Kick-off: radio-controlled spider battle robot

We need a six-legged toy robot that children of eight and over fight against one another indoors. They want to see it walk, aim and shoot, and they want hits to show. Plan for 100,000 a year. A separate team makes the 2.4 GHz handset.

**Walking.** It must set off in any direction and turn to any heading without limit, always firing the way it walks. A full turn may take 2 s at most. Walking speed is at least 0.08 m/s on a hard floor. For carpet, each foot must lift at least 15 mm at mid-stride. It must never need to balance.

**Shooting.** It carries twelve soft darts and fires at least 30 a minute. Range is 5 m. The child aims from level up to at least 15 degrees by remote control. Muzzle energy stays under 0.2 J.

**Battle.** A dart that hits the target on the head must register, and three hits stop the robot. A dart that hits the leg armour must knock it off, yet the armour stays on while the robot walks.

**Size.** Walking, it stays within a circle of 360 mm. With the launcher level it is at most 280 mm high. Mass is at most 1.1 kg with cells.

**Supply.** 6 V from AA cells (IEC R6: up to 14.5 mm across, 49.2 to 50.5 mm long). The compartment opens only with a screwdriver. A reversed set of cells must not damage the electronics.

**Handling.** Children will hold a leg or twist the body while it runs, and neither may break anything. The head and the launcher must come off and go back on by hand. Use is dry, at room temperature.

Choice of processes and suppliers is open.

---

**Six feet and one walking motor**

At the mass limit the robot weighs 10.8 N. If it always stands on three feet it needs no balancing, and each foot takes 3.6 N. A foot about 84 mm outside its lifting joint then needs 0.30 N m there. Two servos a leg would do it, but that is twelve position-controlled drives, and a child who holds a leg loads their teeth directly. The other classic is one crank train for each side, steered like a tank. It skids all six feet in every turn, and the launcher still needs its own turntable with wires through it.

I put the cranks in a turret instead. Two carriers hang from it, each holding the inner ends of three alternate legs. The cranks move the carriers round upright circles, half a turn apart, and every leg copies its carrier's motion, reversed and enlarged. Turning the turret turns the circles, so the robot walks where the turret faces while the hub keeps its heading. All motors, cells and boards sit above the hub, so no wire crosses the endless joint.

The leg's levers set the stride. From the hub's axis, the ball in the carrier is at 20.5 mm, the upright hip axis at 38, the lifting pin at 46 and the foot at about 130. Sideways motion grows by (130 - 38) / (38 - 20.5) = 5.3, and vertical motion by (130 - 46) / (46 - 20.5) = 3.3. A throw of 3.5 mm gives a sideways stroke of 37 mm and moves a foot 11.5 mm up or down. At mid-stride one tripod is up and the other down, so a lifted foot clears the floor by about 23 mm. With 2.2 mm of throw it would be 14.5 mm, too little.

The carriers share one axis, so they lie 19 mm apart in height. That is why there are three large legs and three small ones. When the carriers approach each other by 7 mm, 1.6 mm is left between them. Each yoke rides on two eccentrics and so can't tilt. A swivel lets the turret turn inside the carrier, and a cross slide on two steel rods keeps the carrier square to the hub. Radial motion slides the thigh on its hip pin, and an inner link folds the knee.

**What walking and turning cost**

I estimate 950 g, or 9.3 N. Through the 3.3 lever the legs pull the turret down with 31 N, and 31 N × 3.5 mm = 0.11 N m on the crank for lifting alone. With friction and skidding feet I expect peaks of 0.20 to 0.24 N m, still to be tested. A 130-size motor gives 2 mN m at 8,000 rpm. Four 3:1 spur stages make 81:1, so at 70 % efficiency I have 0.11 N m rated at 99 rpm and 0.26 N m at the controller's 1 A limit. The margin at the peak is thin; above 0.26 N m it needs a stronger motor.

The turret runs on four rollers that carry those 31 N and its own 5 N or so. With a friction coefficient of 0.15, rollers and swivels need about 0.12 N m. A second 130 motor drives a worm, wheel and ring gear, 221:1. At 30 % efficiency it gives 0.13 N m rated at 36 rpm and 0.30 N m peak.

The worm's lead angle is 5.4 degrees, so it can't be driven backwards. A child's twist needs another way out: the ring gear springs over three noses at about 0.6 N m. The gait train has a slip clutch that lets go at a nominal 0.33 N m on the crank.

**Twelve darts under 280 mm**

The darts are 10 mm across and leave at a height of about 184 mm. A straight magazine of twelve standing on that line would top out near 300 mm, over the limit. A drum with its chambers at 26 mm radius reaches only about 247 mm.

An air piston would need a seal at each chamber. Two spinning wheels need none, and they leave the chambers free to be slotted for a striker. The wheels are 29 mm across on 37 mm centres, so the 8 mm gap squeezes the dart by 2 mm. Their rims run at 12 m/s at 8,000 rpm and 16.7 m/s at 11,000. A 1 g dart then carries at most 0.5 × 0.001 × 16.7² = 0.14 J, or 0.16 J on fresh cells at 6.4 V.

The left wheel's motor also turns the feed crank, 232:1. Going forward, the crank drives the striker that pushes a dart into the wheels. Passing the rear, it moves the drum on by one fin. At 8,000 rpm that is 34 shots a minute. The crank has 0.23 N m, about 15 N on the striker in mid-stroke, and a second slip clutch opens at 0.30 N m.

Fired level at 12 m/s, a dart drops to the floor after 2.3 m, so the range depends on elevation. The launcher hinges at its rear, and a curved blade on the turret's nose turns up under it. The blade's tip rises 46 mm above its pivot, 94 mm ahead of the hinge, which gives 19 degrees. A launcher of 0.2 kg centred 60 mm ahead of the hinge puts 1.3 N on the blade, at most 0.06 N m. An N20 gear motor through 12 and 28 teeth gives 0.084 N m, and its friction should hold the angle.

**Hits that show**

A frame before the face is hinged at the chin and pushes a plunger onto a switch. Each leg's shield hangs on an acetal catch that pinches the shin's wall, while a steel leaf presses the shield outward. A dart rocks the shield, the rebound carries the barb over, and the leaf throws it off. I expect the barb to let go at about 8 N.

**Moulds, metal and wires**

At 100,000 a year nearly all plastic pieces are injection moulded. Housings are ABS with walls around 1.6 mm and a degree of draft, and the hollow legs and head are split into halves that screw together. Sliding pieces and gears are acetal and nylon, mostly paired where they rub; dart tips are TPE and the eye lens is clear PC. Most axles are smooth 2 and 3 mm steel pins. The crankshafts are sawn from hexagon bar, which keys the eccentrics without machining.

Four AA cells lie two by two, each against a coil spring that takes up the whole range of cell length. A resettable fuse and a MOSFET against reversed cells follow. The 0.5 A slide switch feeds only the 3.3 V regulator, and without that rail the motor stages stay off. Every harness has its own keyed plug on the main board. Head and launcher plug in through hollow pegs, and the launcher's wires have a slack loop for the pitch.

**Building it upside down**

The lower turret shell lies upside down, so rollers, carriers and legs stay in place by their weight. Collar, gearbox (from the other side), small legs and large legs go in, and the hub's base with its four rods closes the hub. Then the shell is turned over for yaw drive, battery box, board and roof. Launcher and head are built aside and snapped on; the shields come last. Once head, launcher and switch slider are off, three screws open the roof; one more holds the battery door.

**Check against the brief**

The changes I ask for below, to the held leg and to the feed, aren't in the model that follows yet. Both hold up its release.

- Heading without limit, firing the way it walks: met, one turret carries cranks and launcher. Full turn in 2 s: to be tested. It takes 1.7 s at rated torque, but with all six feet down the turning circles also drag the feet over the floor. At a friction of 0.5 that adds about 0.07 N m and makes it about 1.9 s, so the yaw motor may have to grow.
- Speed of 0.08 m/s: two 37 mm strokes at 99 rpm would give 0.12 m/s. To be tested, because legs that point along the walk stroke only about 15 to 23 mm, and the planted feet's spacing changes by up to about 29 mm in a stride, so they skid. The mean strokes of 26 and 30 mm leave about 0.09 m/s; if skidding takes it under 0.08, the gait must be geared faster, which takes a stronger motor.
- Foot lift of 15 mm: met, about 23 mm. No balancing: met, three feet always stand. Their triangle's sides stay over 40 mm from the hub's axis, and the launcher shifts the centre of mass by only about 8 mm.
- Twelve darts: met. 30 a minute: to be tested. It is 34 at 8,000 rpm, but the left motor has to throw the dart as well as feed it.
- Range of 5 m: to be tested. Elevation of 15 degrees: met, 19. Energy under 0.2 J: 0.16 J by the sum above; the dart's mass and the motors' speed tolerance must be fixed to keep it there.
- Head hits and armour: to be tested, both the release and the hold while walking. The three-hit count is left to the controller's program.
- Circle of 360 mm: met, about 310 standing and under 330 in stride. Height of 280 mm: met, 247 standing and about 259 at mid-stride.
- Mass of 1.1 kg: 950 g by estimate, without the added steel asked for below; to be weighed with it.
- 6 V from AA cells, screwed door: met, with 14.7 mm from cell to cell for their 14.5 mm. Reversed set: left to the MOSFET, to be tested.
- Twisted body: to be tested. Held leg: not met yet, and my main worry. At 0.33 N m one ball takes 94 N in mid-stroke, and more near the crank's dead points. Upright, 94 N puts about 49 MPa in its ABS neck, close to the material's strength; sideways it is about 100 MPa, because the neck's two halves aren't joined, and it breaks. The force also acts 20.5 mm off the carrier's axis, which bends the yoke's stem hard. The clutch may also scatter from 0.26 to 0.44 N m, so a weak one could slip in a hard stride and a strong one could let a neck break even upright: at 0.44 N m it bears 65 MPa, more than ABS takes. Its 126 N at the ball, 20.5 mm off the axis, also bends the two crankshafts with 1.3 N m each, about 690 MPa in a 2.5 mm hexagon and more than C45 takes. Held sideways, the same 126 N turn the carrier with 2.6 N m. Its two guide rods, 30 mm apart, then take 86 N each, up to 34 mm above the hub's floor, which puts about 90 MPa in the small carrier's ABS posts. The balls must become steel studs in the thighs, the yokes steel plates, and the crankshafts and guide rods thicker, with the rods rooted in a steel plate on the hub's floor instead of in ABS posts, all worked out together with the swivels for 126 N and for the dead points and then tested with a held leg; this adds some mass.
- Head and launcher off by hand: to be tested; I expect about 30 N for the launcher.
- Dry use at room temperature: no seals needed; the motors' warmth in their ABS housings is to be measured.
- 100,000 a year: the processes suit it; mould cavities and assembly time must still be worked out.

The feed has no home switch. The fire key has to jog the striker back before the drum is free, and that can shoot a dart at a child who is reaching for it. A switch must therefore show the controller where the crank is, so that it slows the coasting wheels after the last shot and stops with the striker back and the crank's pin clear of the fins. That takes extra wires through the launcher's plug, and the controller must hold its own 3.3 V until then, or switching off in mid-shot leaves a dart half fed.

design.py (build123d, millimetres) builds the pieces and their assembly, and ends with product, the parts list, where each made piece names the folder of its shop programs. Part 1 of 4:

FILE: design.py
"""Six-legged radio-controlled battle robot with a twelve-dart launcher. Front is -y."""

import math
from itertools import combinations

from build123d import *


# ---- Moulding and fastening
WALL, DRAFT, FINE = 1.6, 1.0, 0.6  # wall; draft on walls; draft on ribs and in bores
COVE = 0.7  # eases the inside corner between a housing's wall and its floor
PLAY, TIGHT = 0.2, 0.06  # running clearance and press interference, on the diameter
PIN, AXLE, GRIP, LEAD_IN = 2, 3, 0.03, 0.4  # steel pins; interference on the plain size of a knurled one; chamfer at a seat's mouth
MOTOR_BORE, CEMENT, SLIP = 1.92, 0.05, 0.12  # for a knurled 2 mm shaft; play of a cemented seat; play of a plug-in peg
PILOT, CLEAR, HEAD_ROOM, BOSS = 1.7, 2.4, 4.8, 4.8  # for 2.2 thread-forming screws
BIG_PILOT, BIG_CLEAR, BIG_HEAD_ROOM = 2.05, 2.8, 5.6  # for 2.6 thread-forming screws

# ---- Gears
MODULE, SHIFT, BACKLASH = 0.6, 0.3, 0.07
PINION_TEETH, WHEEL_TEETH = 10, 30
MESH = MODULE * (PINION_TEETH + WHEEL_TEETH) / 2
FACE, CRANK_FACE, STAGE = 2.5, 2.8, 3.0  # width of a wheel, and of the gait's two crank gears; step from one stage to the next
RING_MODULE, RING_TEETH, WORM_WHEEL_TEETH = 0.8, 92, 24
WORM_R, WORM_LENGTH, WORM_LEAD = 3.2, 9.5, math.pi * MODULE
LIFT_PINION_TEETH, BLADE_TEETH, FEED_TEETH = 12, 28, 86
SLIP_R, SLIP_NOSE, SLIP_DEPTH, SLIP_ARM, SLIP_WIDE, SLIP_HUB = 5.9, 2, 0.32, 1.4, 1.5, 4  # slip clutch of the gait and of the feed
SLIP_RAMP = 22  # slant of a notch's flat flank
GATE_SUNK = 0.5  # its pinion's gate lies so far behind the thrust collar

# ---- Motors: 130 can and N20 gear motor
CAN_D, CAN_FLATS, CAN_LENGTH, CAN_SHAFT = 20, 15, 25, 9.5
TAB_X, TAB_Y, TAB_Z = 4, 8.3, 24  # the solder tabs on a flat of the can
N20_WIDE, N20_HIGH, N20_LENGTH, N20_TAG_X, N20_TAG = 12, 10, 24, 4.5, 1.5

# ---- Hub; large legs stand at 0, 120 and 240 degrees, small ones between them
HUB_R, HUB_FLOOR, HUB_ROOF, COLLAR_TOP, PLATE = 43, 66, 114, 121, 2
BEARING_R, POST_R, PIVOT_D = 29, 39.5, 3.6
SCREW_POSTS = (30, 150, 210, 330)
RING_R, CLUTCH_NOSE, CLUTCH_DEPTH = 40.8, 4, 0.5  # the ring gear and the noses that hold it
ROLLER_R, ROLLER_D, ROLLER_WIDE, ROLLER_AXLE, ROLLER_LENGTH, ROLLERS = 32.4, 6.6, 3.2, 1.8, 6.2, (50, 150, 207, 302)  # the turret runs on them
GUIDE_R, GUIDE_ANGLE, GUIDE_SPREAD = 30, 60, 30  # two rods, a crosshead and a shoe keep a carrier from turning
CROSSHEAD_WIDE, CROSSHEAD_THICK, SHOE_TONGUE, SHOE_DECK, LOBE_HALF = 4.4, 3.2, 4, 2.9, 4.8
FORK_ROOT, FORK_TIP = [(14, 5), (11.5, 9), (15, 13.4)], 6  # the carrier's fork for the shoe: corners from the ring to a screw boss; half width at its tip
SHOE_WALL, SHOE_HALF = 1.8, 8  # the shoe's cheeks on the crosshead: thickness, half length
RETAINER_SCREWS = [(25.2, a) for a in (18, 162, 198, 342)]
SWIVEL_R, SWIVEL_FLANGE_R, SWIVEL_HALF = 13.5, 15.5, 3
BALL_R, BALL_D = 20.5, 7
CARRIER_SCREWS = [(19.6, a) for a in (25, 95, 180, 300)]

# ---- Legs: x runs outward from the hub's axis
HIP_R, LIFT_R, LINK, SLIDE = 38, 46, 67, 5
HIP_HALF, HIP_TOP, THIGH_HALF, SHIN_HALF, SHIN_TAPER = 11, 112.6, 6, 8.7, 1.0
HOOD_AT, HOOD_R = (29, 89.4), 27  # the round face of a hip's hood
SHIN_BACK, SOLE_X, SHIN_FRONT = [(122, 52, 90), (125.5, 26, 120)], (126.5, 134.5), [(138, 28, 120), (139.5, 62, 200)]
# slant: of the slot for the hip pin; it keeps a foot at one height while the knee folds, so that all six stand together
LARGE = dict(
    level=78, knee=(109, 108), link_z=78, slant=8.5, sole=1, turn=240, rim=1.8, window=(69.2, 104.8),
    thigh=[(30, 76), (37, 72, 4), (124, 72, 4), (123, 86, 10), (115, 113.5, 5), (104, 113.5, 4), (101, 102, 3), (54, 102, 3), (48, 88, 5), (37, 84, 4),
    (30, 80)],
    shin=[(136.5, 98, 40), (131, 114, 7), (114, 120.5, 12), (103.5, 117.5, 2.5), (105, 102, 20), (109, 86, 10), (107, 74, 5), (116, 68, 10)],
    shin_gap=[(95, 67), (124, 67), (124, 76), (110, 115.5), (95, 115.5)], thigh_screws=[(68, 92), (94, 92)], cover_pegs=(74, 86), top=102,
    cover=[(51, 80, 5), (58, 74.5, 5), (78, 74.5, 2), (80, 76.5, 2), (93, 76.5, 2), (101, 96, 4), (95, 110), (65.5, 110), (63, 99.5, 3), (53, 93, 8)],
    bulge=84, badge=72)
SMALL = dict(
    level=97, knee=(106, 109.6), link_z=88, slant=13, sole=0.7, turn=60, rim=3.4, window=(85.4, 111),
    thigh=[(30, 95), (37, 91, 4), (56, 88.6, 6), (97, 84.6, 20), (106, 82.4, 6), (123.5, 82.6, 4), (121, 95, 10), (118.6, 114.6, 3), (104, 114.2, 10), (95, 112, 10),
    (61.5, 112, 1.5), (59.5, 109, 1.5), (49, 109, 2), (46, 104, 3), (37, 103, 4), (30, 99)],
    shin=[(136.5, 96, 40), (132.5, 112.4, 9), (121, 118.2), (120.8, 114.2), (101.3, 114.3, 4.5), (101.3, 105, 6), (106.4, 96, 10), (106, 84, 5), (115.5, 74, 10)],
    shin_gap=[(95, 76), (124, 76), (124, 114.2), (119.4, 116.8), (95, 116.8)], thigh_screws=[(66, 103.4), (88, 103.4)], cover_pegs=(72, 82), top=112,
    cover=[(50, 86, 5), (58, 81.5, 5), (79, 81.5, 2), (82, 85.5, 2), (90, 85.5, 2), (91, 120), (64.5, 120), (63, 105, 2), (51, 104, 5)],
    bulge=76, badge=68)
CREST, CREST_HALF, CREST_CORNER, CREST_HIGH, CREST_FALL = (66, 93), 8, 4.4, 2.4, 4  # the wide cover's octagonal top; it falls toward the hub by this angle
COVER_PEG_D, COVER_PEG_Y = 2.4, 2.5
SHIN_SCREWS = [(128.6, 100), (129, 58), (130.8, 10)]
KNEE_PIN, SHIN_RIVETS = 18, [(119, 70), (129, 42)]
SHIELD_ROWS = [(9, 141.4, 8.6), (14, 142.5, 10.2), (36, 145.8, 13.2), (62, 147.6, 15.7), (88, 146.5, 17), (106, 142.2, 17), (118, 135.6, 16.5), (128, 130.2, 16),
    (139, 126.8, 15.6)]  # z, face, half width
SHIELD_EDGE = [(137.4, 10.2), (138, 24, 30), (136.8, 39, 20), (132.5, 50), (132, 57), (135.5, 60), (135.5, 63), (131.5, 66), (131.5, 72), (135, 75), (135, 78), (131, 81),
    (131, 88), (134, 92), (134, 98), (130.5, 106), (129.8, 117, 30), (124.8, 137), (165, 134), (165, 12.4)]
SPINE = [(137, 19.6), (146.6, 20.6), (149.2, 35), (149.4, 37.5), (151.2, 60), (152.3, 62), (152.3, 68), (151.7, 105.6), (139.4, 113), (134, 113.5)]
SPINE_ROOM = [(130, 20.4), (145.4, 21.9), (147.8, 36), (149.9, 61), (150.9, 66), (150.3, 104.8), (138.4, 111.9), (130, 112.5)]
SPINE_HALF, SHIELD_STUDS, STUD_HIGH = 5, [(29, 148.3), (66.4, 152.3), (101, 151.8)], 1.3
SHIELD_GUSSETS = [(98.8, 144, 149.6), (103.4, 142.8, 149.2), (26.6, 144, 146.6), (31.4, 144.8, 147.6)]  # z, foot, top
CATCH_WINDOWS, CATCH_WINDOW, CATCH_SEAT, LEAF_SEAT = (26, 37), 4, (144.2, 47), (144.2, 92)
CATCH_HEEL, CATCH_HOOK, CATCH_BARB, CATCH_ARM = (137.4, 23), 136.52, 0.4, 1.2  # where it bears on the shin's wall, outside and inside; barb; arm
CATCH_RIB, CATCH_RIB_Z = 1.6, (28, 44.4)  # stiffens the catch's back inside the shield's spine: height; where it is that high
LEAF_T, LEAF_WIDE, LEAF_CORNER, LEAF_FREE = 0.2, 5.7, 2, 40  # off the leg, the bow curls so many degrees further
LEAF_FLATS, LEAF_BENDS = (4, 4.5, 1.25, 2.2), [(72, -20), (2, 50)]  # above and below the screw, then after each bend; inner radius, angle

# ---- Gait gearbox, in the turret; (y, z) places
THROW, SHEAVE_D, SHEAVE, HEX, SHAFT_LENGTH = 3.5, 12.6, 5.4, 2.5, 17.5
YOKE_X, YOKE_THICK, STEM = 2.7, 3.6, 7
CRANK_Z, CRANK_SPREAD, TRAIN_ANGLES = 118.5, 31.5, (55, 142, 20)
LID_X, CASE_X, CASE_END = -4.8, -6.4, -20.8
CASE_SCREWS, CASE_FEET = [(-11, 132.8), (16, 143.5)], [(x, s * y) for x, y in ((-10.5, 29.8), (-17, 22.4)) for s in (-1, 1)]
LID_WING = 28

# ---- Turret
FLOOR, SEAM, ROOF, PLATFORM, SIDE = 121.3, 138.5, 158, 163, 50
DECK = FLOOR + WALL
SHELL_SCREWS = [(-2, 35), (26, -25), (-35, -9)]
NECK, NECK_D, NECK_TOP = (30, 5), 22, 180
MOUNT_PEGS = [(-16, 29.4, 16), (-38, 17.4, 4)]  # x, y, diameter
MOUNT_PLATE, MOUNT_GUSSET, MOUNT_ARM_Z = 3, (38, 45), 152  # the mount's plate; y of the ends of the gussets under its hinge arms; the arms' underside
REST_PAD = (-15, -30)  # the lowered launcher stands on it
ROOF_PINS, BEAD, BEAD_HIGH = [(8.5, -13), (8.5, 27)], 0.6, 1.1  # pins beside the platform; the bead along the seam
HEADER_PITCH, HEADER_BODY, HEADER_SOCKET, HEADER_TAIL = 2.54, 2.5, 8.5, 3  # two-row pin headers
HEAD_PLUG_Z, GUN_PLUG_Z = 174.5, 150  # where plug and socket meet
HOOK_X, HOOK_Z, FINGER = 10.2, 177.6, 5  # snap fingers of head and launcher
YAW_ANGLE, YAW_Z, YAW_FACE = -80, 141.2, -2.6
BAY, BAY_HALF, BAY_MOUTH, BAY_END, CELL_PITCH = (23.2, 139.6), 16.6, 40.4, -14.3, 14.7
CELL_LENGTH = 50.3  # AA cell, IEC R6
CONTACT_T, CONTACT_WIDE, CONTACT_REACH, CONTACT_TAIL, CONTACT_CORNER = 0.3, 7, 11, 2.8, 0.6
RAIL_WIDE, RAIL_HIGH, RAIL_PLAY, RAIL_START = 1, 0.9, 0.15, 4  # ribs beside the contacts; those between the terminals start clear of the post
CELL_SPRING_D, CELL_SPRING_WIRE, CELL_SPRING_FREE = 5.4, 0.5, 6.5
DOOR_KEY, DOOR_KEY_R = 7, (13.9, 15.1)  # length and place of the door's tongues
BOARD_X, BOARD_Y, BOARD_Z, BOARD_T = 41.2, (-13, 29), (129, 160.5), 1.2
SWITCH_AT, SWITCH_HIGH = (4.6, 158), 3.5
WIRE, PAD_PITCH = 0.9, 1.8
PLUG_X, PLUG_MOUTH, ROOF_PLUG_MOUTH, WIRE_NOTCH = 44.2, -10, 152, (10.6, 21.4, 156.4)  # keyed sockets on the main board
PLUGS = dict(cells=(134.6, 2, 2.5), yaw=(142.2, 3, 1.25), gait=(148.2, 2, 1.25), launcher=(154.8, 4, 1.25), roof=(16, 8, 1.25))  # middle, ways, pitch

# ---- Elevator: the nose and its lifting blade
NOSE_Z, NOSE_HALF, NOSE_Y, BARREL_END = 147.5, 11, (-59, -43.2), -82.4
BLADE_X, BLADE_Y, LIFT_FACE, BLADE_RANGE = -MESH, (-47.4, -45), -55, (-4, 92)
NOSE_SCREWS = [(-63, 156.1), (-63, 138.9)]
BARREL_HALF, BARREL_HIGH, BARREL_RIB = 7.6, 9, 4.2  # half sizes; the side ribs stand out to the housing's width
KEY_Z, KEY_TOP, KEY_HALF = 144.5, 155.6, 4  # the key that the turret's shells trap

# ---- Launcher: x from its own middle
GUN_X, HINGE, PITCH_RANGE, PITCH_STOP_Y = -36, (47.5, 160.5), 25, 58
TRAY_BOTTOM, TRAY_TOP, HOUSING_TOP, POST_TOP, TOWER_TOP, GUN_HALF = 162, 170, 191, 198, 207.4, 35.5
TRAY_FLOOR, GUN_DECK = TRAY_BOTTOM + WALL, TRAY_TOP + WALL
GUN_FRONT, HOUSING_BACK, GUN_BACK, TAIL_END, TAIL_HALF = -67, -29.4, 43.5, 96, 8
WHEEL_X, WHEEL_Y, WHEEL_R, WHEEL_MOTOR_Z = 18.5, -46.5, 14.5, 180.6
FEED_Y, FEED_THROW, FEED_PIN_D, FEED_PIN_TOP = -7, 15, 4, 175.3
STRIKER_Z, STRIKER_HALF, TONGUE_BACK, TONGUE_HALF = 166.7, 4, 49, 1.6
DRUM_Z, DRUM_R, CHAMBER_R, CHAMBERS, DRUM_FRONT, DRUM_BACK = 210, 34, 26, 12, -29, 41
FIN_Y, FIN_R, FIN_REST, DRUM_HOLE_R, RING_END = (4.6, 7), 39, 19.9, 13.5, 46.6
DRUM_SCREWS = [(16.9, a) for a in (45, 165, 285)]
DART_D, DART_BORE, DART_LENGTH, TIP_D, TIP_LENGTH, THROAT = 10, 4, 61, 9.6, 9, 9.8
SIGHT_Z, SIGHT_END, SIGHT_CAP = 199, -87, 11
MUZZLE_HALF, MUZZLE_END, MUZZLE_CHEEK = 10.3, -81, -77.6  # the hood's foot; the ends of its arch and of its cheeks
TRAY_SCREWS = [(-19, -69.1), (19, -69.1), (-27.6, 34), (27.6, 34)]
TOWER_R, TOWER_POST, TOWER_POST_ANGLE = 12, 15.2, 26  # round each wheel motor: the wall, and the screw behind it
TAIL_SCREWS = [(x, y) for y in (63.5, 90) for x in (-10.4, 10.4)]
TAIL_FRONT, LATCH_TRAVEL, LATCH_HALF, LATCH_Z, LATCH_SEATS = 49.2, 4.4, 3, (186.4, 192.75), (58, 76)  # the bolt that holds the drum
LATCH_SPRING_WIRE, LATCH_SPRING_FREE = 0.45, 23
DETENT_X, DETENT_PEGS = -10, (35, 40)

# ---- Head: x from its own middle
HEAD_BOTTOM, JAW_SIDE, VENT_X = ROOF + 0.3, 22.8, 19.6
# The helmet's sections: y, crest, edge, half width, depth under the edge
BRIM_ROWS = [(-39.2, 207.4, 206.6, 2.2, 2.6), (-38.3, 208.5, 207, 4.8, 5), (-35.8, 209.6, 207.2, 7.9, 8), (-30, 211.4, 207.5, 12.2, 11), (-20, 214.7, 209, 17.6, 13),
    (-8, 219, 212, 21.6, 13), (3, 222.9, 215.2, 22.8, 13), (12, 225.7, 218, 22, 13), (21, 227.6, 220.6, 19.6, 14), (35, 227.8, 221.4, 17.6, 14)]
DOME_ROWS = [(-33.6, 210.9, 210.7, 0.9, 3), (-29, 213.3, 212.3, 4.6, 3), (-20, 218.1, 214.6, 8.8, 3), (-8, 223.3, 218.2, 12.2, 3), (4, 227.7, 221.9, 13.6, 3),
    (15, 230.6, 224.8, 14, 3), (26, 231.6, 226, 14, 3), (37, 230.3, 225.4, 13.6, 3)]
SCOOP, SCOOP_X = [(-4.4, 217), (6, 220.8), (4.6, 225.6), (-5.8, 221.8)], 13.8  # (y, z) corners; outer face
TEMPLE_V = [(18.4, -19.4, 194), (21.6, -5.2, 207.4), (21.9, -3, 207.4), (22.4, -5.2, 184), (21.4, -10.2, 184), (20.4, -15.2, 195)]
TEMPLE_WINDOW, TEMPLE_HOLES = [(-15, 195.2), (-7.2, 189.6), (-7.2, 202)], [(-12.6, 195.2), (-9.8, 193.4), (-9.8, 197)]
VISOR_T, LENS_T, VISOR_BOTTOM, VISOR_FOLD = 1.3, 1.4, 184.2, [(188, 0), (194.6, 0.7), (195.3, 1.3), (196, 0.7), (202.4, 0)]  # the fold: z, how far in
EYES = [[(6.8, 199.8), (18.4, 202.4), (16.8, 197), (8.8, 198)], [(6, 191.6), (7.6, 193.4), (12.4, 192.8), (15.2, 189.2), (7.4, 190)]]  # (x, z) corners
EARS = [(18, 222, 9), (18, 191.4, 12)]  # y, z, diameter
EAR_X, VENT_AT, VENT_HALF, VENT_HIGH = 22.8, (4.6, 174.6), 8.9, 7.2
LAMPS, LAMP_TILTS = [(-8, 225), (3.5, 229.3), (15, 232.3)], (22, 18, 10)
NAPE_RIBS = range(180, 201, 3)
FRAME_HINGE, PLUNGER_Z, FRAME_RANGE = (-46, 162.5), 169, 4.2
HEAD_BOARD_Y, SOCKET_Z = -21.5, 171
LINK_PADS, LAMP_PADS = ([(PAD_PITCH * (k - 2.5), z) for k in range(6)] for z in (185.4, 195.6))  # (x, z) on the head's board

HUB_TURN, GAIT_PHASE, FEED_PHASE = -23, 180, 50


# ======== Sketches and features ========
def polar(r, angle, u=0.0, v=0.0):
    return u + r * math.cos(math.radians(angle)), v + r * math.sin(math.radians(angle))


def slope(angle):
    return math.tan(math.radians(angle))


def poly(*points):
    """A sketch through corners (u, v) or (u, v, radius). Like every sketch here it can be drawn inset."""
    if sum(a[0] * b[1] - b[0] * a[1] for a, b in zip(points, points[1:] + points[:1])) < 0:
        points = points[::-1]

    def draw(inset=0.0):
        corners = []
        for k, p in enumerate(points):
            before, here, after = (Vector(*q[:2]) for q in (points[k - 1], p, points[(k + 1) % len(points)]))
            a, b = (here - before).normalized(), (after - here).normalized()
            turn, inward = math.atan2(a.cross(b).Z, a.dot(b)), Vector(-a.Y - b.Y, a.X + b.X) / (1 + a.dot(b))
            here += inward * inset
            if len(p) < 3 or not p[2]:
                corners.append([here])
                continue
            r = max(p[2] - math.copysign(1, turn) * inset, 0.2)
            run, rise = r * math.tan(abs(turn) / 2), r / math.cos(turn / 2) - r
            corners.append([here - a * run, here + (b - a).normalized() * rise, here + b * run])
        edges = []
        for this, following in zip(corners, corners[1:] + corners[:1]):
            if len(this) > 1:
                edges.append(Edge.make_three_point_arc(*this))
            if (following[0] - this[-1]).length > 1e-5:
                edges.append(Edge.make_line(this[-1], following[0]))
        return Wire(edges)

    return draw


def rect(u0, u1, v0, v1, r=0):
    return poly((u0, v0, r), (u1, v0, r), (u1, v1, r), (u0, v1, r))


def disc(u, v, d):
    return lambda inset=0.0: Wire.make_circle(d / 2 - inset, Plane(origin=(u, v, 0), x_dir=(0.8, 0.6, 0), z_dir=(0, 0, 1)))


def both(*points):
    """A sketch that is symmetric about u = 0, from its corners on one side."""
    return poly(*points, *[(-p[0], *p[1:]) for p in points[::-1] if p[0]])


def hexagon(u, v, flats, turn=0):
    return poly(*[polar(flats / math.sqrt(3), turn + 60 * k, u, v) for k in range(6)])


def can(u, v, upright=False):
    """The section of a 130 motor: round, with two flats."""
    def draw(inset=0.0):
        r, h = CAN_D / 2 - inset, CAN_FLATS / 2 - inset
        w = math.sqrt(r * r - h * h)
        edges = [Edge.make_three_point_arc((w, -h), (r, 0), (w, h)), Edge.make_line((w, h), (-w, h)), Edge.make_three_point_arc((-w, h), (-r, 0), (-w, -h)),
            Edge.make_line((-w, -h), (w, -h))]
        return Pos(u, v) * Rot(0, 0, 90 * upright) * Wire(edges)

    return draw


def teeth(count, module=MODULE, shift=0.0, thin=BACKLASH, tip=1.0, root=1.25):
    """Involute teeth of 20 degrees, the first one on the u axis."""
    pitch = module * count / 2
    base, outer, inner = pitch * math.cos(math.radians(20)), pitch + module * (tip + shift), pitch - module * (root - shift)
    involute = lambda r: math.tan(math.acos(base / r)) - math.acos(base / r)
    half = lambda r: math.degrees((module * (math.pi / 2 + 2 * shift * slope(20)) - thin) / 2 / pitch + involute(pitch) - involute(max(r, base)))
    start, edges = max(base, inner), []
    for k in range(count):
        spot = lambda r, side, k=k: polar(r, 360 * k / count + side * half(r))
        flank = (start, (start + outer) / 2, outer)
        edges += [Edge.make_line(spot(inner, -1), spot(start, -1))] if inner < start else []
        edges += [Edge.make_three_point_arc(*[spot(r, -1) for r in flank]), Edge.make_line(spot(outer, -1), spot(outer, 1)),
            Edge.make_three_point_arc(*[spot(r, 1) for r in flank[::-1]])]
        edges += [Edge.make_line(spot(start, 1), spot(inner, 1))] if inner < start else []
        edges.append(Edge.make_line(spot(inner, 1), spot(inner, -1, k + 1)))
    return lambda inset=0.0: Wire(edges)


def plane(axis, height):
    """Sketches along x are drawn in (y, z), along y in (x, z), along z in (x, y)."""
    return {"x": Plane.YZ, "y": Plane.XZ, "z": Plane.XY}[axis].offset(-height if axis == "y" else height)


def stack(axis, sketch, *levels):
    """A ruled loft of one sketch through (height, inset) levels: walls with chamfers."""
    return Solid.make_loft([plane(axis, height) * sketch(inset) for height, inset in levels], ruled=True)


def pad(axis, sketch, start, end, draft=DRAFT, inset=0.0, edge=0.0):
    """An extrusion that is full size at start and tapers toward end, where edge is its chamfer."""
    if not draft and not edge:
        return Solid.extrude(Face(plane(axis, start) * sketch(inset)), plane(axis, end).origin - plane(axis, start).origin)
    taper = inset + abs(end - start) * slope(draft)
    return stack(axis, sketch, (start, inset), *([(end - math.copysign(edge, end - start), taper), (end, taper + edge)] if edge else [(end, taper)]))


def peg(axis, place, d, start, end, draft=FINE, edge=0.0):
    return pad(axis, disc(*place, d), start, end, draft, edge=edge)


def bore(axis, place, d, start, end):
    return pad(axis, disc(*place, d), start, end, 0)


def pilot(axis, place, d, mouth, end):
    """A drafted hole for a thread-forming screw."""
    return peg(axis, place, d + 0.06, mouth, end, 0.52)


def lead_in(axis, place, d, mouth, way, size=LEAD_IN):
    """The chamfer at the mouth of a hole that runs from there toward way."""
    return stack(axis, disc(*place, d), (mouth - way * 0.1, -size - 0.1), (mouth + way * (size + 0.1), 0.1))


def turned(axis, place, *profile):
    """A revolve of (radius, height[, corner radius]) about an axis through place."""
    flip = -1 if axis == "y" else 1
    section = Face(Plane.XZ * poly(*[(p[0], flip * p[1], *p[2:]) for p in profile])())
    return plane(axis, 0) * (Pos(*place) * Rot(0, 0, 37) * Solid.revolve(section, 360, Axis.Z))


def facets(faces, inset=0.0):
    """A convex body behind faces (point, normal). A face marked "open" isn't inset: the room runs out there."""
    body = Solid.make_box(600, 600, 600, Plane((-300, -300, -200)))
    for point, normal, *marks in faces:
        way = Vector(normal).normalized()
        body = body.split(Plane(Vector(point) - way * (-2 if marks and inset else inset), z_dir=way), Keep.BOTTOM)
    return body


def rounded(faces, radius):
    """Such a body with all its edges rounded."""
    return facets(faces, radius).offset_3d([], radius)


def wedge(*corners):
    """The faces of the convex body that reaches from the plane x = 0 to these corners, drafted along x."""
    points, faces = [Vector(c) for c in corners] + [Vector(0, *c[1:]) for c in corners if c[0]], []
    for a, b, c in combinations(points, 3):
        normal = (b - a).cross(c - a)
        for way in (normal.normalized(), -normal.normalized()) if normal.length > 0.1 else ():
            if way.X > -0.01 and all((p - a).dot(way) < 0.001 for p in points) and all(way.dot(Vector(f[1])) < 0.9995 for f in faces):
                faces.append((tuple(min((a, b, c), key=lambda p: p.X)), (max(way.X, 0.02), way.Y, way.Z)))
    return faces


def put(*features):
    add(list(features))


def cut(*features):
    add(list(features), mode=Mode.SUBTRACT)


def trim(feature):
    add(feature, mode=Mode.INTERSECT)


def united(*features):
    return features[0].fuse(*features[1:]) if len(features) > 1 else features[0]


def within(feature, room):
    return Compound((feature & room).solids())


def pair(feature, about=Plane.YZ):
    return feature, feature.mirror(about)


def pattern(feature, angles, axis=Axis.Z):
    return [feature.rotate(axis, a) for a in angles]


def around(count, first=0.0):
    return [first + 360 * k / count for k in range(count)]


def other_hand(part, about):
    with BuildPart() as flipped:
        add(part)
        mirror(about=about, mode=Mode.REPLACE)
    return flipped.part


# ======== Places that follow from the sizes ========
CRANK_Y = MESH * math.cos(math.radians(CRANK_SPREAD))
GAIT_TRAIN = [(0, CRANK_Z + MESH * math.sin(math.radians(CRANK_SPREAD)))]  # three stepped gears, then the motor
for angle in TRAIN_ANGLES:
    GAIT_TRAIN.append(polar(MESH, angle, *GAIT_TRAIN[-1]))
GEAR_X = CASE_X - 0.2
GUIDE_X, GUIDE_Y = polar(GUIDE_R, GUIDE_SPREAD)
ROLLER_Z = HUB_ROOF + PLATE + ROLLER_D / 2
YAW_GEAR = polar(RING_MODULE * (RING_TEETH - PINION_TEETH) / 2, YAW_ANGLE)
YAW_Y = YAW_GEAR[1] + MODULE * WORM_WHEEL_TEETH / 2 + WORM_R


def meet(a, ra, b, rb, side):
    """Where a circle about a meets one about b."""
    d = math.dist(a, b)
    return polar(ra, bearing(a, b) + side * math.degrees(math.acos((ra * ra + d * d - rb * rb) / (2 * ra * d))), *a)


def bearing(a, b):
    return math.degrees(math.atan2(b[1] - a[1], b[0] - a[0]))


FEED_TRAIN = [(0, FEED_Y - MODULE * (FEED_TEETH + PINION_TEETH) / 2)]  # three stepped gears, then the left launch wheel
FEED_TRAIN.append(polar(MESH, -110, *FEED_TRAIN[0]))
FEED_TRAIN += [meet(FEED_TRAIN[1], MESH, (WHEEL_X, WHEEL_Y), MESH, -1), (WHEEL_X, WHEEL_Y)]
FEED_GEAR_Z, FEED_PIN_FEET = TRAY_FLOOR + 0.3, (TRAY_BOTTOM - 3, TRAY_BOTTOM, TRAY_BOTTOM)


def link_pin(leg):
    return LIFT_R + math.sqrt(LINK**2 - (leg["level"] - leg["link_z"]) ** 2), leg["link_z"]


# ======== Hub ========
NOSE_AT = (RING_R - CLUTCH_DEPTH + CLUTCH_NOSE / 2, 0)


def make_hub_collar():
    """The hub's roof with the seat of the ring gear, and six ribbed posts between the leg windows."""
    post = poly((37.5, -7.2), (42.3, -7.2), (42.3, -5.2), (41.2, -5.2), (41.2, 5.2), (42.3, 5.2), (42.3, 7.2), (37.5, 7.2), (37.5, 5.2), (39.2, 5.2),
        (39.2, -5.2), (37.5, -5.2))
    seat = HUB_ROOF + PLATE
    with BuildPart() as collar:
        put(pad("z", disc(0, 0, 2 * HUB_R), HUB_ROOF, COLLAR_TOP, edge=0.4))
        cut(peg("z", (0, 0), 2 * (HUB_R - WALL), COLLAR_TOP + 1, seat), bore("z", (0, 0), 2 * BEARING_R, HUB_ROOF - 1, seat + 1))
        put(*pattern(pad("z", post, HUB_ROOF, HUB_FLOOR, FINE), around(6, 30)))
        put(*pattern(peg("z", (POST_R, 0), 6.6, HUB_ROOF, HUB_FLOOR), SCREW_POSTS),
            *pattern(pad("z", rect(40, 42.7, -2.2, 2.2, 1), HUB_ROOF, HUB_FLOOR, FINE), (90, 270)))
        put(*pattern(within(peg("z", NOSE_AT, CLUTCH_NOSE, seat, COLLAR_TOP - 0.6, edge=0.4), bore("z", (0, 0), 2 * HUB_R - 1, seat, COLLAR_TOP)), around(3)))  # detent noses of the yaw clutch
        cut(*pattern(peg("z", (POST_R, 0), 3.5, seat + 0.1, HUB_FLOOR + 12), SCREW_POSTS),
            *pattern(pilot("z", (POST_R, 0), BIG_PILOT, HUB_FLOOR, HUB_FLOOR + 8), SCREW_POSTS))
        cut(*pattern(bore("z", (HIP_R, 0), PIVOT_D + PLAY, HUB_ROOF - 1, seat + 0.1), around(6)))
        cut(*pattern(lead_in("z", (HIP_R, 0), PIVOT_D + PLAY, HUB_ROOF, 1, 0.3), around(6)), lead_in("z", (0, 0), 2 * BEARING_R, seat, -1))
    return collar.part


def rod_foot(leg):
    return leg["level"] - 13.5


def rod_angles(leg):
    return [leg["turn"] + GUIDE_ANGLE + s * GUIDE_SPREAD for s in (-1, 1)]


def make_hub_base():
    """The hub's floor, with a ribbed belly, the seats of the four guide rods, and two lugs that find the posts before the hips' pegs enter."""
    under = HUB_FLOOR - PLATE
    with BuildPart() as base:
        put(pad("z", disc(0, 0, 2 * HUB_R), HUB_FLOOR, under, edge=0.5),
            turned("z", (0, 0), (0, under + 1), (27, under + 1), (27, under), (15, under - 4, 25), (0, under - 4)))
        put(*pattern(peg("z", (POST_R - 0.1, 0), 7, under + 1, under - 3, DRAFT), SCREW_POSTS),
            *pattern(peg("z", (POST_R, 0), 4, under + 1, under - 3, DRAFT), (90, 270)))
        put(*pattern(pad("y", poly((16, under - 3.8), (34, under), (34, under + 0.5), (16, under + 0.5)), -0.6, 0.6, 0), around(6, 30)))
        cut(turned("z", (0, 0), (0, HUB_FLOOR + 1), (26, HUB_FLOOR + 1), (25, under + 1.2), (14.6, under - 2.2, 23), (0, under - 2.2)))
        for leg in (LARGE, SMALL):
            top = rod_foot(leg) + 6
            put(*pattern(pad("z", rect(GUIDE_R - 2.3, GUIDE_R + 2.3, -4.7, 4.7, 1), HUB_FLOOR - 1, top, FINE, edge=0.3), rod_angles(leg)))
            cut(*pattern(bore("z", (GUIDE_R, 0), PIN - GRIP, rod_foot(leg), top + 1), rod_angles(leg)))
            cut(*pattern(lead_in("z", (GUIDE_R, 0), PIN - GRIP, top, -1, 0.3), rod_angles(leg)))
        put(*pattern(pad("z", rect(37.6, 39.6, -5.6, 5.6), HUB_FLOOR - 0.5, HUB_FLOOR + 6, edge=0.6), (90, 270)))
        cut(*pattern(bore("z", (HIP_R, 0), PIVOT_D + PLAY, under - 1, HUB_FLOOR + 1), around(6)))
        cut(*pattern(lead_in("z", (HIP_R, 0), PIVOT_D + PLAY, HUB_FLOOR, -1, 0.6), around(6)))
        cut(*pattern(bore("z", (POST_R, 0), BIG_CLEAR, under - 1, HUB_FLOOR + 1), SCREW_POSTS),
            *pattern(peg("z", (POST_R - 0.1, 0), 5.25, under - 4, under), SCREW_POSTS))
    return base.part


def make_ring_gear():
    """Inner teeth for the yaw pinion. It springs over three noses at about 0.6 N m when a child twists the turret."""
    high = FLOOR - PLAY - HUB_ROOF - PLATE
    with BuildPart() as ring:
        put(peg("z", (0, 0), 2 * RING_R, high, 0))
        cut(pad("z", teeth(RING_TEETH, RING_MODULE, SHIFT, -2 * BACKLASH, 1.25, 0.9), -1, high + 1, 0))
        cut(*pattern(bore("z", NOSE_AT, CLUTCH_NOSE + 0.06, -1, high + 1), around(3)))
    return ring.part


def make_roller():
    with BuildPart() as roller:
        put(stack("z", disc(0, 0, ROLLER_D), (-ROLLER_WIDE / 2, 0.03), (0, 0), (ROLLER_WIDE / 2, 0.03)))
        put(*[peg("z", (0, 0), ROLLER_AXLE, 0, s * ROLLER_LENGTH / 2, 0, 0.2) for s in (1, -1)])
    return roller.part


def make_retainer():
    """Screwed under the turret's spigot, it traps the hub's roof."""
    with BuildPart() as retainer:
        put(bore("z", (0, 0), 2 * BEARING_R + 5.2, 0, WALL))
        cut(bore("z", (0, 0), 2 * BEARING_R - 3.6, -1, 3))
        put(*[bore("z", polar(*s), 5.4, 0, WALL) for s in RETAINER_SCREWS])
        cut(*[bore("z", polar(*s), CLEAR, -1, 3) for s in RETAINER_SCREWS])
    return retainer.part


ARM_END = GUIDE_X + 5.5
FORK = poly(*[(x, -y) for x, y in FORK_ROOT], (ARM_END, -FORK_TIP, 1), (ARM_END, FORK_TIP, 1), *FORK_ROOT[::-1])


def carrier_half(way):
    """Half of a tripod's carrier: three ball sockets, a groove for the swivel, and an arm: above, a broad fork that passes the turret's torque
    to the shoe."""
    arm, root, lobe = FORK if way > 0 else rect(14, ARM_END, -5, 5, 1), rect(14, 17.2, -5, 5), rect(SWIVEL_R + 1, BALL_R + 2, -5.2, 5.2, 1.2)
    low, high = (SHOE_DECK + PLAY / 2, LOBE_HALF) if way > 0 else (-(CROSSHEAD_THICK + PLAY) / 2, -SWIVEL_HALF - 0.3)
    screws = [polar(*s) for s in CARRIER_SCREWS]
    with BuildPart() as half:
        put(bore("z", (0, 0), 36, 0, way * SWIVEL_HALF), *[pad("z", *f, 0).rotate(Axis.Z, GUIDE_ANGLE) for f in ((arm, low, high), (root, 0, low))])
        put(*pattern(pad("z", lobe, 0, way * LOBE_HALF, edge=0.9), around(3)), *[peg("z", s, 5.4, 0, way * (5.6 if way > 0 else 1.6)) for s in screws])
        cut(bore("z", (0, 0), 2 * SWIVEL_R + PLAY, -6, 6), bore("z", (0, 0), 2 * SWIVEL_FLANGE_R + 0.4, -1.1, 1.1))
        cut(*pattern(Pos(BALL_R, 0, 0) * Rot(0, 90, 0) * Rot(0, 0, -90 * way) * Solid.make_sphere(BALL_D / 2 + 0.12), around(3)))
        if way > 0:
            cut(pad("z", rect(GUIDE_X - THROW - 6.2, 40, -(SHOE_TONGUE + PLAY) / 2, (SHOE_TONGUE + PLAY) / 2), SHOE_DECK - 0.2, 6, 0).rotate(Axis.Z, GUIDE_ANGLE))
        cut(*[bore("z", s, PILOT if way > 0 else CLEAR, -6, 6) for s in screws], *[bore("z", s, HEAD_ROOM, -6, -1.6) for s in screws if way < 0])
    return half.part


def make_carrier_top():
    return carrier_half(1)


def make_carrier_bottom():
    return carrier_half(-1)


def make_guide_shoe():
    """The middle of an Oldham slide: its groove runs along the crosshead, its tongue across that in the carrier."""
    half = (CROSSHEAD_WIDE + PLAY) / 2
    with BuildPart() as shoe:
        put(pad("z", rect(-half - SHOE_WALL, half + SHOE_WALL, -SHOE_HALF, SHOE_HALF, 0.4), SHOE_DECK, 0.2 - CROSSHEAD_THICK / 2, 0.52),
            pad("z", rect(-6, 6, -SHOE_TONGUE / 2, SHOE_TONGUE / 2, 0.6), SHOE_DECK - 0.2, LOBE_HALF, 0, edge=0.3))
        cut(pad("y", both((half + 0.4, -2), (half, -1.2), (half, (CROSSHEAD_THICK + PLAY) / 2)), -SHOE_HALF - 1, SHOE_HALF + 1, 0))
    return shoe.part


def make_crosshead():
    """Rises and falls on two rods."""
    eyes, half = [(0, s * GUIDE_Y) for s in (-1, 1)], CROSSHEAD_THICK / 2
    with BuildPart() as bar:
        put(pad("z", rect(-CROSSHEAD_WIDE / 2, CROSSHEAD_WIDE / 2, -GUIDE_Y, GUIDE_Y), -half, half, 0), *[bore("z", p, 5.8, -half, half) for p in eyes])
        cut(*[bore("z", p, PIN + PLAY, -2, 2) for p in eyes])
        cut(*[lead_in("z", p, PIN + PLAY, -half, 1, 1) for p in eyes])
    return bar.part


def make_swivel():
    """Turns with the turret inside a carrier. Its yoke is pinned in the mortise."""
    with BuildPart() as swivel:
        put(bore("z", (0, 0), 2 * SWIVEL_R, -SWIVEL_HALF, SWIVEL_HALF), bore("z", (0, 0), 2 * SWIVEL_FLANGE_R, -1, 1))
        side = poly((6.6, -9.4, 0.6), (11.6, -3.5, 6), (11.6, 3.5, 6), (6.6, 9.4, 0.6))
        cut(*[f for way in (1, -1) for f in (*pair(pad("z", side, way * 4, way * 1)), *pair(pad("z", rect(1, 5, 4.4, 11, 0.8), way * 4, way * 1), Plane.XZ))])
        cut(stack("z", rect(-YOKE_X - 2.1, -YOKE_X + 2.1, -STEM / 2 - 2 * THROW - 0.5, STEM / 2 + 2 * THROW + 0.5, 0.8), (-4, -0.06), (0, 0), (4, -0.06)))
        cut(stack("z", rect(YOKE_X - YOKE_THICK / 2, YOKE_X + YOKE_THICK / 2, -STEM / 2 + 1, STEM / 2 - 1), (-4, -0.08), (0, -0.03), (4, -0.08)))
    return swivel.part


def yoke(leg):
    """Rides on two eccentrics and carries a swivel round an upright circle."""
    drop, eye = leg["level"] - CRANK_Z, SHEAVE_D / 2 + 2.1
    outline = both((STEM / 2 - 1, drop - 7.4, 0.8), (STEM / 2 - 1, drop + SWIVEL_HALF), (STEM / 2, drop + SWIVEL_HALF), (STEM / 2, -eye, 1.5),
        (CRANK_Y + eye, -eye, eye), (CRANK_Y + eye, eye, eye))
    with BuildPart() as part:
        put(pad("x", outline, -YOKE_THICK / 2, YOKE_THICK / 2, 0))
        cut(*[bore("x", (y, 0), SHEAVE_D + PLAY, -3, 3) for y in (-CRANK_Y, CRANK_Y)], bore("x", (0, drop - SWIVEL_HALF - PIN / 2), PIN - GRIP, -3, 3))
        cut(*pair(lead_in("x", (0, drop - SWIVEL_HALF - PIN / 2), PIN - GRIP, YOKE_THICK / 2, -1, 0.3)))
    return part.part


def make_short_yoke():
    return yoke(SMALL)


def make_long_yoke():
    return yoke(LARGE)


# ======== Legs ========
def hip_pin_hole(leg):
    """The pin goes in from +y, through a chamfer."""
    pin = (LIFT_R, leg["level"])
    return turned("y", pin, (0, -40), ((PIN - GRIP) / 2, -40), ((PIN - GRIP) / 2, 10), (1.5, 10.5), (1.5, 40), (0, 40))


def hip_hood(leg, wall):
    """A drum with bevelled rims, cut off at the hub's floor and roof; with a wall, the room in it."""
    r, half, rim = HOOD_R - wall, HIP_HALF + 0.6 - wall, leg["rim"] - 0.55 * wall
    drum = turned("y", HOOD_AT, (0, -half), (r - rim, -half), (r, rim + 0.6 - half, 2 - wall), (r, half - rim - 0.6, 2 - wall), (r - rim, half), (0, half))
    return within(drum, pad("x", rect(-HIP_HALF, HIP_HALF, HUB_FLOOR + 0.3, HIP_TOP), HIP_R - 2.5 - bool(wall), 60, inset=wall)).solid()


def hip(leg):
    """A round hood that swings between the hub's floor and roof; the thigh rocks and slides on its pin."""
    back, bottom, level = HIP_R - 2.5, HUB_FLOOR + 0.3, leg["level"]
    cheek = pad("x", rect(THIGH_HALF + 0.15, HIP_HALF - 1, level - 2.2, level + 2.2), HOOD_AT[0] + HOOD_R, back, FINE)
    with BuildPart() as part:
        put(hip_hood(leg, 0))
        cut(hip_hood(leg, WALL))
        put(*pair(within(cheek, hip_hood(leg, WALL / 2)), Plane.XZ))  # cheeks that guide the thigh
        cut(pad("x", rect(-THIGH_HALF - 0.13, THIGH_HALF + 0.13, *leg["window"], 0.5), HIP_R + 3, 60, 0))
        put(peg("z", (HIP_R, 0), PIVOT_D, bottom + 1, HUB_FLOOR - PLATE - 0.5, 0, 0.6), peg("z", (HIP_R, 0), PIVOT_D, HIP_TOP - 0.5, HUB_ROOF + PLATE - 0.1, 0, 0.3),
            bore("z", (HIP_R, 0), 4.8, HIP_TOP - 1, HUB_ROOF - 0.1))
        cut(hip_pin_hole(leg))
    return part.part


def make_large_hip():
    return hip(LARGE)


def make_small_hip():
    return hip(SMALL)


def screwed(places, depth, counterbored):
    """Bosses and holes along y for the screws that close two halves."""
    put(*[peg("y", p, 7.2 if counterbored else BOSS, depth(p) - 1, 0) for p in places])
    if counterbored:
        cut(*[peg("y", p, HEAD_ROOM, 12, 2) for p in places], *[bore("y", p, CLEAR, -1, 3) for p in places])
    else:
        cut(*[bore("y", p, PILOT, -1, 5.05) for p in places])


def cover_socket(leg, left, end):
    return bore("z", (leg["cover_pegs"][left], COVER_PEG_Y), COVER_PEG_D + CEMENT, leg["top"] - WALL - 0.3, end)


def thigh_half(leg, counterbored):
    """Half a thigh: a ball for the carrier, a slot for the hip pin, the knee's pivot, and a curved slot for the link's pin."""
    outline, level, knee, top = poly(*leg["thigh"]), leg["level"], leg["knee"], leg["top"]
    reach, down = math.dist(knee, link_pin(leg)), bearing(knee, link_pin(leg))
    sweep = math.degrees(SLIDE / reach)
    with BuildPart() as half:
        put(pad("y", outline, 0, THIGH_HALF, edge=0.9))
        cut(pad("y", outline, -1, THIGH_HALF - WALL, inset=WALL, edge=0.4), *[pad("y", crack, THIGH_HALF + 0.1, THIGH_HALF - 0.3, 0) for crack in cracks(top)])
        ball = united(Pos(BALL_R, 0, level) * Rot(0, 90, 0) * Rot(0, 0, -90) * Solid.make_sphere(BALL_D / 2),
            turned("x", (0, level), (0, BALL_R), (2, BALL_R), (2, 23), (2.9, 30), (2.9, 31.4), (0, 31.4)))
        put(within(ball, pad("y", rect(10, 40, 60, 120), 0, 5, 0)), peg("y", knee, 5.4, THIGH_HALF - 1, 0))
        put(within(pad("y", rect(knee[0] - 1.2, knee[0] + 1.2, knee[1], knee[1] + 7), THIGH_HALF - 1, 0, FINE), pad("y", outline, -1, THIGH_HALF, inset=WALL / 2)))
        screwed(leg["thigh_screws"], lambda p: THIGH_HALF, counterbored)
        cut(bore("y", knee, PIN + PLAY, -1, 7))
        with BuildSketch(Plane.XZ.offset(-2)):
            with Locations((LIFT_R, level)):
                SlotCenterToCenter(2 * SLIDE, PIN + PLAY, rotation=leg["slant"])
            SlotArc(Edge.make_three_point_arc(*[polar(reach, down + k * sweep, *knee) for k in (-1, 0, 1)]), PIN + 0.6)
        extrude(amount=-5, mode=Mode.SUBTRACT)
        cut(cover_socket(leg, counterbored, top + 1))
    return half.part


def cracks(top):
    """The armour-plate groove on a thigh's side."""
    return [poly((98, top - 3), (98.9, top - 3), (98.9, top - 9), (102, top - 13), (98.9, top - 17), (98.9, top - 24), (98, top - 24), (98, top - 16.7),
        (100.9, top - 13), (98, top - 9.3))]


def make_large_thigh_left():
    return thigh_half(LARGE, True)


def make_large_thigh_right():
    return other_hand(thigh_half(LARGE, False), Plane.XZ)


def make_small_thigh_left():
    return thigh_half(SMALL, True)


def make_small_thigh_right():
    return other_hand(thigh_half(SMALL, False), Plane.XZ)


def make_knee_link():
    """Holds the shin's lower pin at one distance from the hip, so that the sliding thigh folds the knee."""
    with BuildPart() as link:
        put(pad("y", rect(0, LINK, -2.2, 2.2), -1.4, 1.4, 0), *[stack("y", disc(x, 0, 5.6), (-4.2, 0.1), (0, 0), (4.2, 0.1)) for x in (0, LINK)])
        cut(*[bore("y", (x, 0), PIN + PLAY, -5, 5) for x in (0, LINK)])
    return link.part


def shin_side(z):
    return SHIN_HALF - (120 - z) * slope(SHIN_TAPER)

def shin_outline(leg):
    return poly(*SHIN_BACK, *[(x, leg["sole"], 3) for x in SOLE_X], *SHIN_FRONT, *leg["shin"])


def tapered(feature):
    """Leans a feature with the shin's cheek, which closes in toward the foot."""
    return feature.rotate(Axis((0, SHIN_HALF, 120), (1, 0, 0)), -SHIN_TAPER)


def shin_half(leg, counterbored):
    """Half a shin: forked over the thigh, with domes and deep seats for the knee pins, flames and rivets in relief, and two windows for the shield."""
    outline, pins = shin_outline(leg), (leg["knee"], link_pin(leg))
    flames = [poly((x, z, 0.3), (x + 2.6, z + 7, 8), (x + 0.6, z + 14, 8), (x + 1.8, z + 21, 0.3), (x - 1.6, z + 14, 8), (x + 0.4, z + 7, 8)) for x,
        z in ((121, 88), (123.5, 68), (132, 72), (131, 32))]
    with BuildPart() as half:
        put(tapered(pad("y", outline, -1, SHIN_HALF, 2, edge=1.3)))
        cut(tapered(pad("y", outline, -2, SHIN_HALF - 1.5, 2, WALL, 0.5)), pad("y", rect(90, 150, -5, 130), -6, 0, 0))
        cut(tapered(pad("y", poly(*leg["shin_gap"]), -2, SHIN_HALF - 1.5, 2)))
        put(*[tapered(pad("y", flame, SHIN_HALF - 0.3, SHIN_HALF + 0.4, 0)) for flame in flames])
        put(*[turned("y", p, (0, shin_side(p[1]) - 1), (3.7, shin_side(p[1]) - 1), (3.7, shin_side(p[1]) + 0.3), (2.6, 10.2, 2.6), (0, 10.2)) for p in pins])
        put(*[peg("y", p, 2.6, shin_side(p[1]) - 0.5, shin_side(p[1]) + 0.7, 0, 0.6) for p in (*SHIN_RIVETS, [(a + b) / 2 for a, b in zip(*pins)])])
        put(*[peg("y", p, 5, shin_side(p[1]) - 1, THIGH_HALF + 0.15) for p in pins])
        cut(*[pad("y", rect(115, 142, z - CATCH_WINDOW / 2, z + CATCH_WINDOW / 2), -1, CATCH_WINDOW / 2, 0) for z in CATCH_WINDOWS])
        screwed(SHIN_SCREWS, lambda p: shin_side(p[1]), counterbored)
        cut(*[bore("y", p, PIN + 0.04, 0, KNEE_PIN / 2 + 0.1) for p in pins])
        cut(*[lead_in("y", p, PIN + 0.04, THIGH_HALF + 0.15, 1, 0.3) for p in pins])
    return half.part


def make_large_shin_left():
    return shin_half(LARGE, True)


def make_large_shin_right():
    return other_hand(shin_half(LARGE, False), Plane.XZ)


def make_small_shin_left():
    return shin_half(SMALL, True)


def make_small_shin_right():
    return other_hand(shin_half(SMALL, False), Plane.XZ)


def cover_holes(leg):
    return [(leg["badge"] + dx, leg["top"] - 19 - 3 * (leg is SMALL)) for dx in (-9, 8)]


def thigh_cover(leg):
    """A saddle with bulged, softly bevelled cheeks, cemented to the thigh by two pegs. The narrow one has a flat plate on top, the wide one an octagonal crest."""
    top, bulge, badge, lean = leg["top"] + WALL + 0.05, leg["bulge"], leg["badge"], slope(DRAFT)
    ends = [((0, 0, top), (0, 0, 1)), ((40, 0, 0), (-1, 0, 0)), ((0, 0, 65), (0, 0, -1))]
    sides = lambda *faces: [((x, s * y, z), (a, s * b, c)) for (x, y, z), (a, b, c) in faces for s in (1, -1)]
    cheeks = ends + sides(((0, 13.2, top), (0, 1, lean)), ((0, 8.4, top), (0, 1, 0.56)), ((bulge, 13.2, top), (0.7, 1, 0.03)),
        ((bulge, 13.2, top - 12), (0.6, 1, 0.5))) + [((96, 0, 0), (1, 0, 0))]
    sleeve = [((0, 0, top - 0.1), (0, 0, 1)), *ends[1:], *sides(((0, THIGH_HALF + WALL + 0.1, top), (0, 1, lean))), ((110, 0, 0), (1, 0, 0))]
    (back, front), waist = CREST, CREST_HALF - CREST_CORNER
    crest = [((front, 0, top + CREST_HIGH), (-slope(CREST_FALL), 0, 1)), ((0, 0, top - 1.4), (0, 0, -1), "open"), ((back, 0, top), (-1, 0, 1)), ((front, 0, top), (1, 0, 1.2)),
        *sides(((0, THIGH_HALF + WALL - 0.2, top), (0, 1, lean)), ((0, CREST_HALF - 0.4, top), (0, 1, 0.7)),
        ((back, waist, top), (-0.7, 0.7, 0.8)), ((front, waist, top), (0.7, 0.7, 0.8)))]
    pegs = [(x, s * COVER_PEG_Y) for x, s in zip(leg["cover_pegs"], (-1, 1))]
    with BuildPart() as cover:
        put(rounded(cheeks, 2.6), rounded(sleeve, 1.4))
        put(*pair(pad("y", poly((badge - 4, 72), (badge + 4, 72), (badge + 2.9, top - 11.5, 2.7), (badge - 2.9, top - 11.5, 2.7)), 12, 14.4,
            0).rotate(Axis((0, 14.4, 90), (1, 0, 0)), DRAFT), Plane.XZ))
        put(facets(crest) if leg is LARGE else pad("z", rect(badge - 2, badge + 15, -4.5, 4.5, 1.5), top - 0.5, top + 0.7, 0))
        cut(facets(cheeks, WALL), facets([ends[0], *sleeve[1:]], WALL), *[facets(crest, WALL)] * (leg is LARGE))
        trim(pad("y", poly(*leg["cover"]), -20, 20, 0))
        put(*[peg("z", p, 3.4, top + CREST_HIGH - WALL / 2 - (front - p[0]) * slope(CREST_FALL), leg["top"] + 0.05) for p in pegs if leg is LARGE],
            *[bore("z", p, COVER_PEG_D, top - 1, leg["top"] - 2.2) for p in pegs])
        cut(*[bore("y", hole, 2, -16, 16) for hole in cover_holes(leg)])
    return cover.part


def make_wide_cover():
    return thigh_cover(LARGE)


def make_narrow_cover():
    return thigh_cover(SMALL)


def shield_skin(wall):
    """The shield's curved face and flared sides, lofted through its rows."""
    sections = []
    for k, (z, face, half) in enumerate(SHIELD_ROWS):
        below, above = SHIELD_ROWS[max(k - 1, 0)], SHIELD_ROWS[min(k + 1, len(SHIELD_ROWS) - 1)]
        face, half, deep = face - wall * math.hypot(1, (above[1] - below[1]) / (above[0] - below[0])), half - 0.9 * wall, 22 + wall
        sections.append(plane("z", z) * poly((face - deep, -half - 0.17 * deep), (face, -half, 3 - wall), (face, half, 3 - wall),
            (face - deep, half + 0.17 * deep))())
    return Solid.make_loft(sections)


def make_shield():
    """Leg armour: a tapering toe, a tip that curls up, toothed sides, a hollow spine with three round studs with hexagon sockets, and four tapering slots with a seam from each to the edge."""
    spine, room = poly(*SPINE), shield_skin(WALL)
    width = rect(-SPINE_HALF - 0.5, SPINE_HALF + 0.5, 0, 130)
    slots = [poly((5.6, 96), (10.6, 96.5), (6.8, 66), (5.6, 66)), poly((5.6, 59), (9.6, 59.5), (6.7, 36), (5.6, 36))]
    with BuildPart() as shield:
        put(shield_skin(0), within(pad("y", spine, -7, 7, 0), pad("x", width, 133, 156, 2)))
        put(*[peg("x", (0, z), 8.4, x - 1.2, x + STUD_HIGH, 3, 0.4) for z, x in SHIELD_STUDS])
        for z, face, out in SHIELD_GUSSETS:
            put(*pair(within(pad("z", poly((face - 1, 4), (out, 4), (out, 5.2), (face - 0.2, 9), (face - 1, 9)), z - 1, z + 1, 0),
                pad("x", rect(3, 10, z - 0.7, z + 0.7), face - 2, out + 1)), Plane.XZ))
        cut(room)
        cut(within(pad("y", poly(*SPINE_ROOM), -7, 7, 0), pad("x", width, 129, 156, 2, WALL - 0.2)))
        trim(pad("y", poly(*SHIELD_EDGE), -30, 30, 0))
        cut(*[f for slot in slots for f in pair(pad("x", slot, 139, 151, 0), Plane.XZ)],
            *[pad("x", hexagon(0, z, 5, 30), x + 2, x + 0.3) for z, x in SHIELD_STUDS])
        cut(*[f for y, z, end in ((9, 91, 15), (8, 53, 13.2)) for f in pair(pad("x", poly((y, z), (end, z - 1), (end, z - 1.7), (y, z - 0.7)), 143, 151, 0)
            - shield_skin(0.35), Plane.XZ)])
        for (x, z), depth in ((CATCH_SEAT, 5.1), (LEAF_SEAT, 6.5)):
            put(peg("x", (0, z), 4.6, x + depth + 0.4, x))
            cut(pilot("x", (0, z), PILOT, x, x + depth))
    return shield.part


def make_shield_catch():
    """Pinches the shin's wall between its windows. The leaf rocks it on its heel and loads the barb with 3 N; the barb's flank of 60 degrees lets go at
    8 N, after 2 mJ. A dart's 3 to 8 mJ rock the shield against the leaf, and the rebound carries the barb over."""
    (x, z), (heel_x, heel_z), half = CATCH_SEAT, CATCH_HEEL, CATCH_WINDOW / 2 - 0.1
    low, high, tip = CATCH_WINDOWS[0] + CATCH_WINDOW / 2 - 0.03, CATCH_WINDOWS[1] - CATCH_WINDOW / 2 + 0.02, CATCH_HOOK - 1.6
    toe = poly((x - 1, heel_z), (heel_x, heel_z), (heel_x, heel_z + 1.4), (tip + 0.6, heel_z + 2.4), (tip + 0.6, low - 0.8), (heel_x - 0.6, low), (x - 1, low))
    arm = poly((x - 1, high), (CATCH_HOOK, high), (CATCH_HOOK - CATCH_BARB / slope(60), high - CATCH_BARB), (CATCH_HOOK - 0.5, high - CATCH_BARB),
        (tip, high + 0.3), (tip, high + CATCH_ARM), (x - 1, high + CATCH_ARM))
    rib = poly((x - 1, heel_z + 0.5), *[(x + CATCH_RIB, h) for h in CATCH_RIB_Z], (x - 1, CATCH_RIB_Z[1]))
    with BuildPart() as catch:
        put(stack("y", rect(x - WALL, x, heel_z, z + 3.5, 0.4), (-3.2, 0.03), (0, 0), (3.2, 0.03)), *[pad("y", f, -half, half, 0) for f in (toe, arm, rib)])
        cut(pad("y", rect(heel_x + 1.4, x - WALL - 0.1, heel_z + 1.3, low - 1.3, 0.4), -3, 3, 0), bore("x", (0, z), CLEAR, x - 3, x + 1))
    return catch.part


def make_shield_leaf():
    """Presses on the shin with 1 N over 9 mm, and throws the shield off with 4 mJ when the barb comes free. Spring strip, so that it can be curled
    further than it sits and doesn't creep; its tip is turned away and rounded"""
    x, z = LEAF_SEAT
    here, heading, across = Vector(x - LEAF_T / 2, z + LEAF_FLATS[0]), -90, lambda a, r: Vector(*polar(r, a + 90))
    with BuildPart() as leaf:
        with BuildSketch(Plane.XZ):
            with BuildLine():
                Line(here + across(heading, LEAF_T / 2), here - across(heading, LEAF_T / 2))
                for flat, bend in zip((sum(LEAF_FLATS[:2]), *LEAF_FLATS[2:]), (*LEAF_BENDS, None)):
                    start, here = here, here + Vector(*polar(flat, heading))
                    for side in (LEAF_T / 2, -LEAF_T / 2):
                        Line(start + across(heading, side), here + across(heading, side))
                    if bend:
                        radius = math.copysign(bend[0] + LEAF_T / 2, bend[1])
                        centre = here + across(heading, radius)
                        for side in (LEAF_T / 2, -LEAF_T / 2):
                            ThreePointArc(*[centre + across(heading + share * bend[1], side - radius) for share in (0, 0.5, 1)])
                        heading += bend[1]
                        here = centre - across(heading, radius)
                Line(here + across(heading, LEAF_T / 2), here - across(heading, LEAF_T / 2))
            make_face()
        extrude(amount=LEAF_WIDE / 2, both=True)
        fillet([e for e in leaf.edges() if e.length < 2 * LEAF_T and min(abs(e.center().Z - end) for end in (here.Y, z + LEAF_FLATS[0])) < 0.01], LEAF_CORNER)
        cut(bore("x", (0, z), CLEAR, x - 3, x + 1))
    return leaf.part


# ======== Gait gearbox ========
def pinion(count=PINION_TEETH):
    return teeth(count, shift=SHIFT)


def wheel(count=WHEEL_TEETH, thin=BACKLASH):
    return teeth(count, shift=-SHIFT, thin=thin)


def make_stepped_gear():
    """Ten teeth under thirty, free on a pin."""
    with BuildPart() as gear:
        put(pad("z", pinion(), 0, STAGE, 0), pad("z", wheel(), STAGE, STAGE + FACE, 0))
        cut(bore("z", (0, 0), PIN + 0.1, -1, 7))
    return gear.part


SLIP_SEAT = SLIP_R + SLIP_DEPTH - SLIP_NOSE / 2


def make_clutch_pinion():
    """A thrust collar, ten teeth and three sprung arms. Their noses jump the wheel's notches at about 0.016 N m: 0.33 N m at the gait crank, 0.30 at the feed crank."""
    low, high, rim = STAGE, STAGE + SLIP_WIDE, SLIP_R - 0.15
    hoop = bore("z", (0, 0), 2 * rim, low, high) - bore("z", (0, 0), 2 * (rim - SLIP_ARM), 0, 7)
    arm = united(within(hoop, pad("z", poly((0, 0), (9, 0), (9, 9), (0, 9)), low, high, 0)).solid(), pad("z", rect(0, rim - 0.4, 0, 1.6), low, high, 0),
        bore("z", (0, SLIP_SEAT), SLIP_NOSE, low, high))
    with BuildPart() as gear:
        put(bore("z", (0, 0), 3.8, 0, GATE_SUNK), pad("z", pinion(), GATE_SUNK, STAGE, 0), peg("z", (0, 0), SLIP_HUB, STAGE, STAGE + FACE, 0, 0.3), *pattern(arm, around(3)))
        cut(bore("z", (0, 0), PIN + 0.1, -1, 7))
    return gear.part
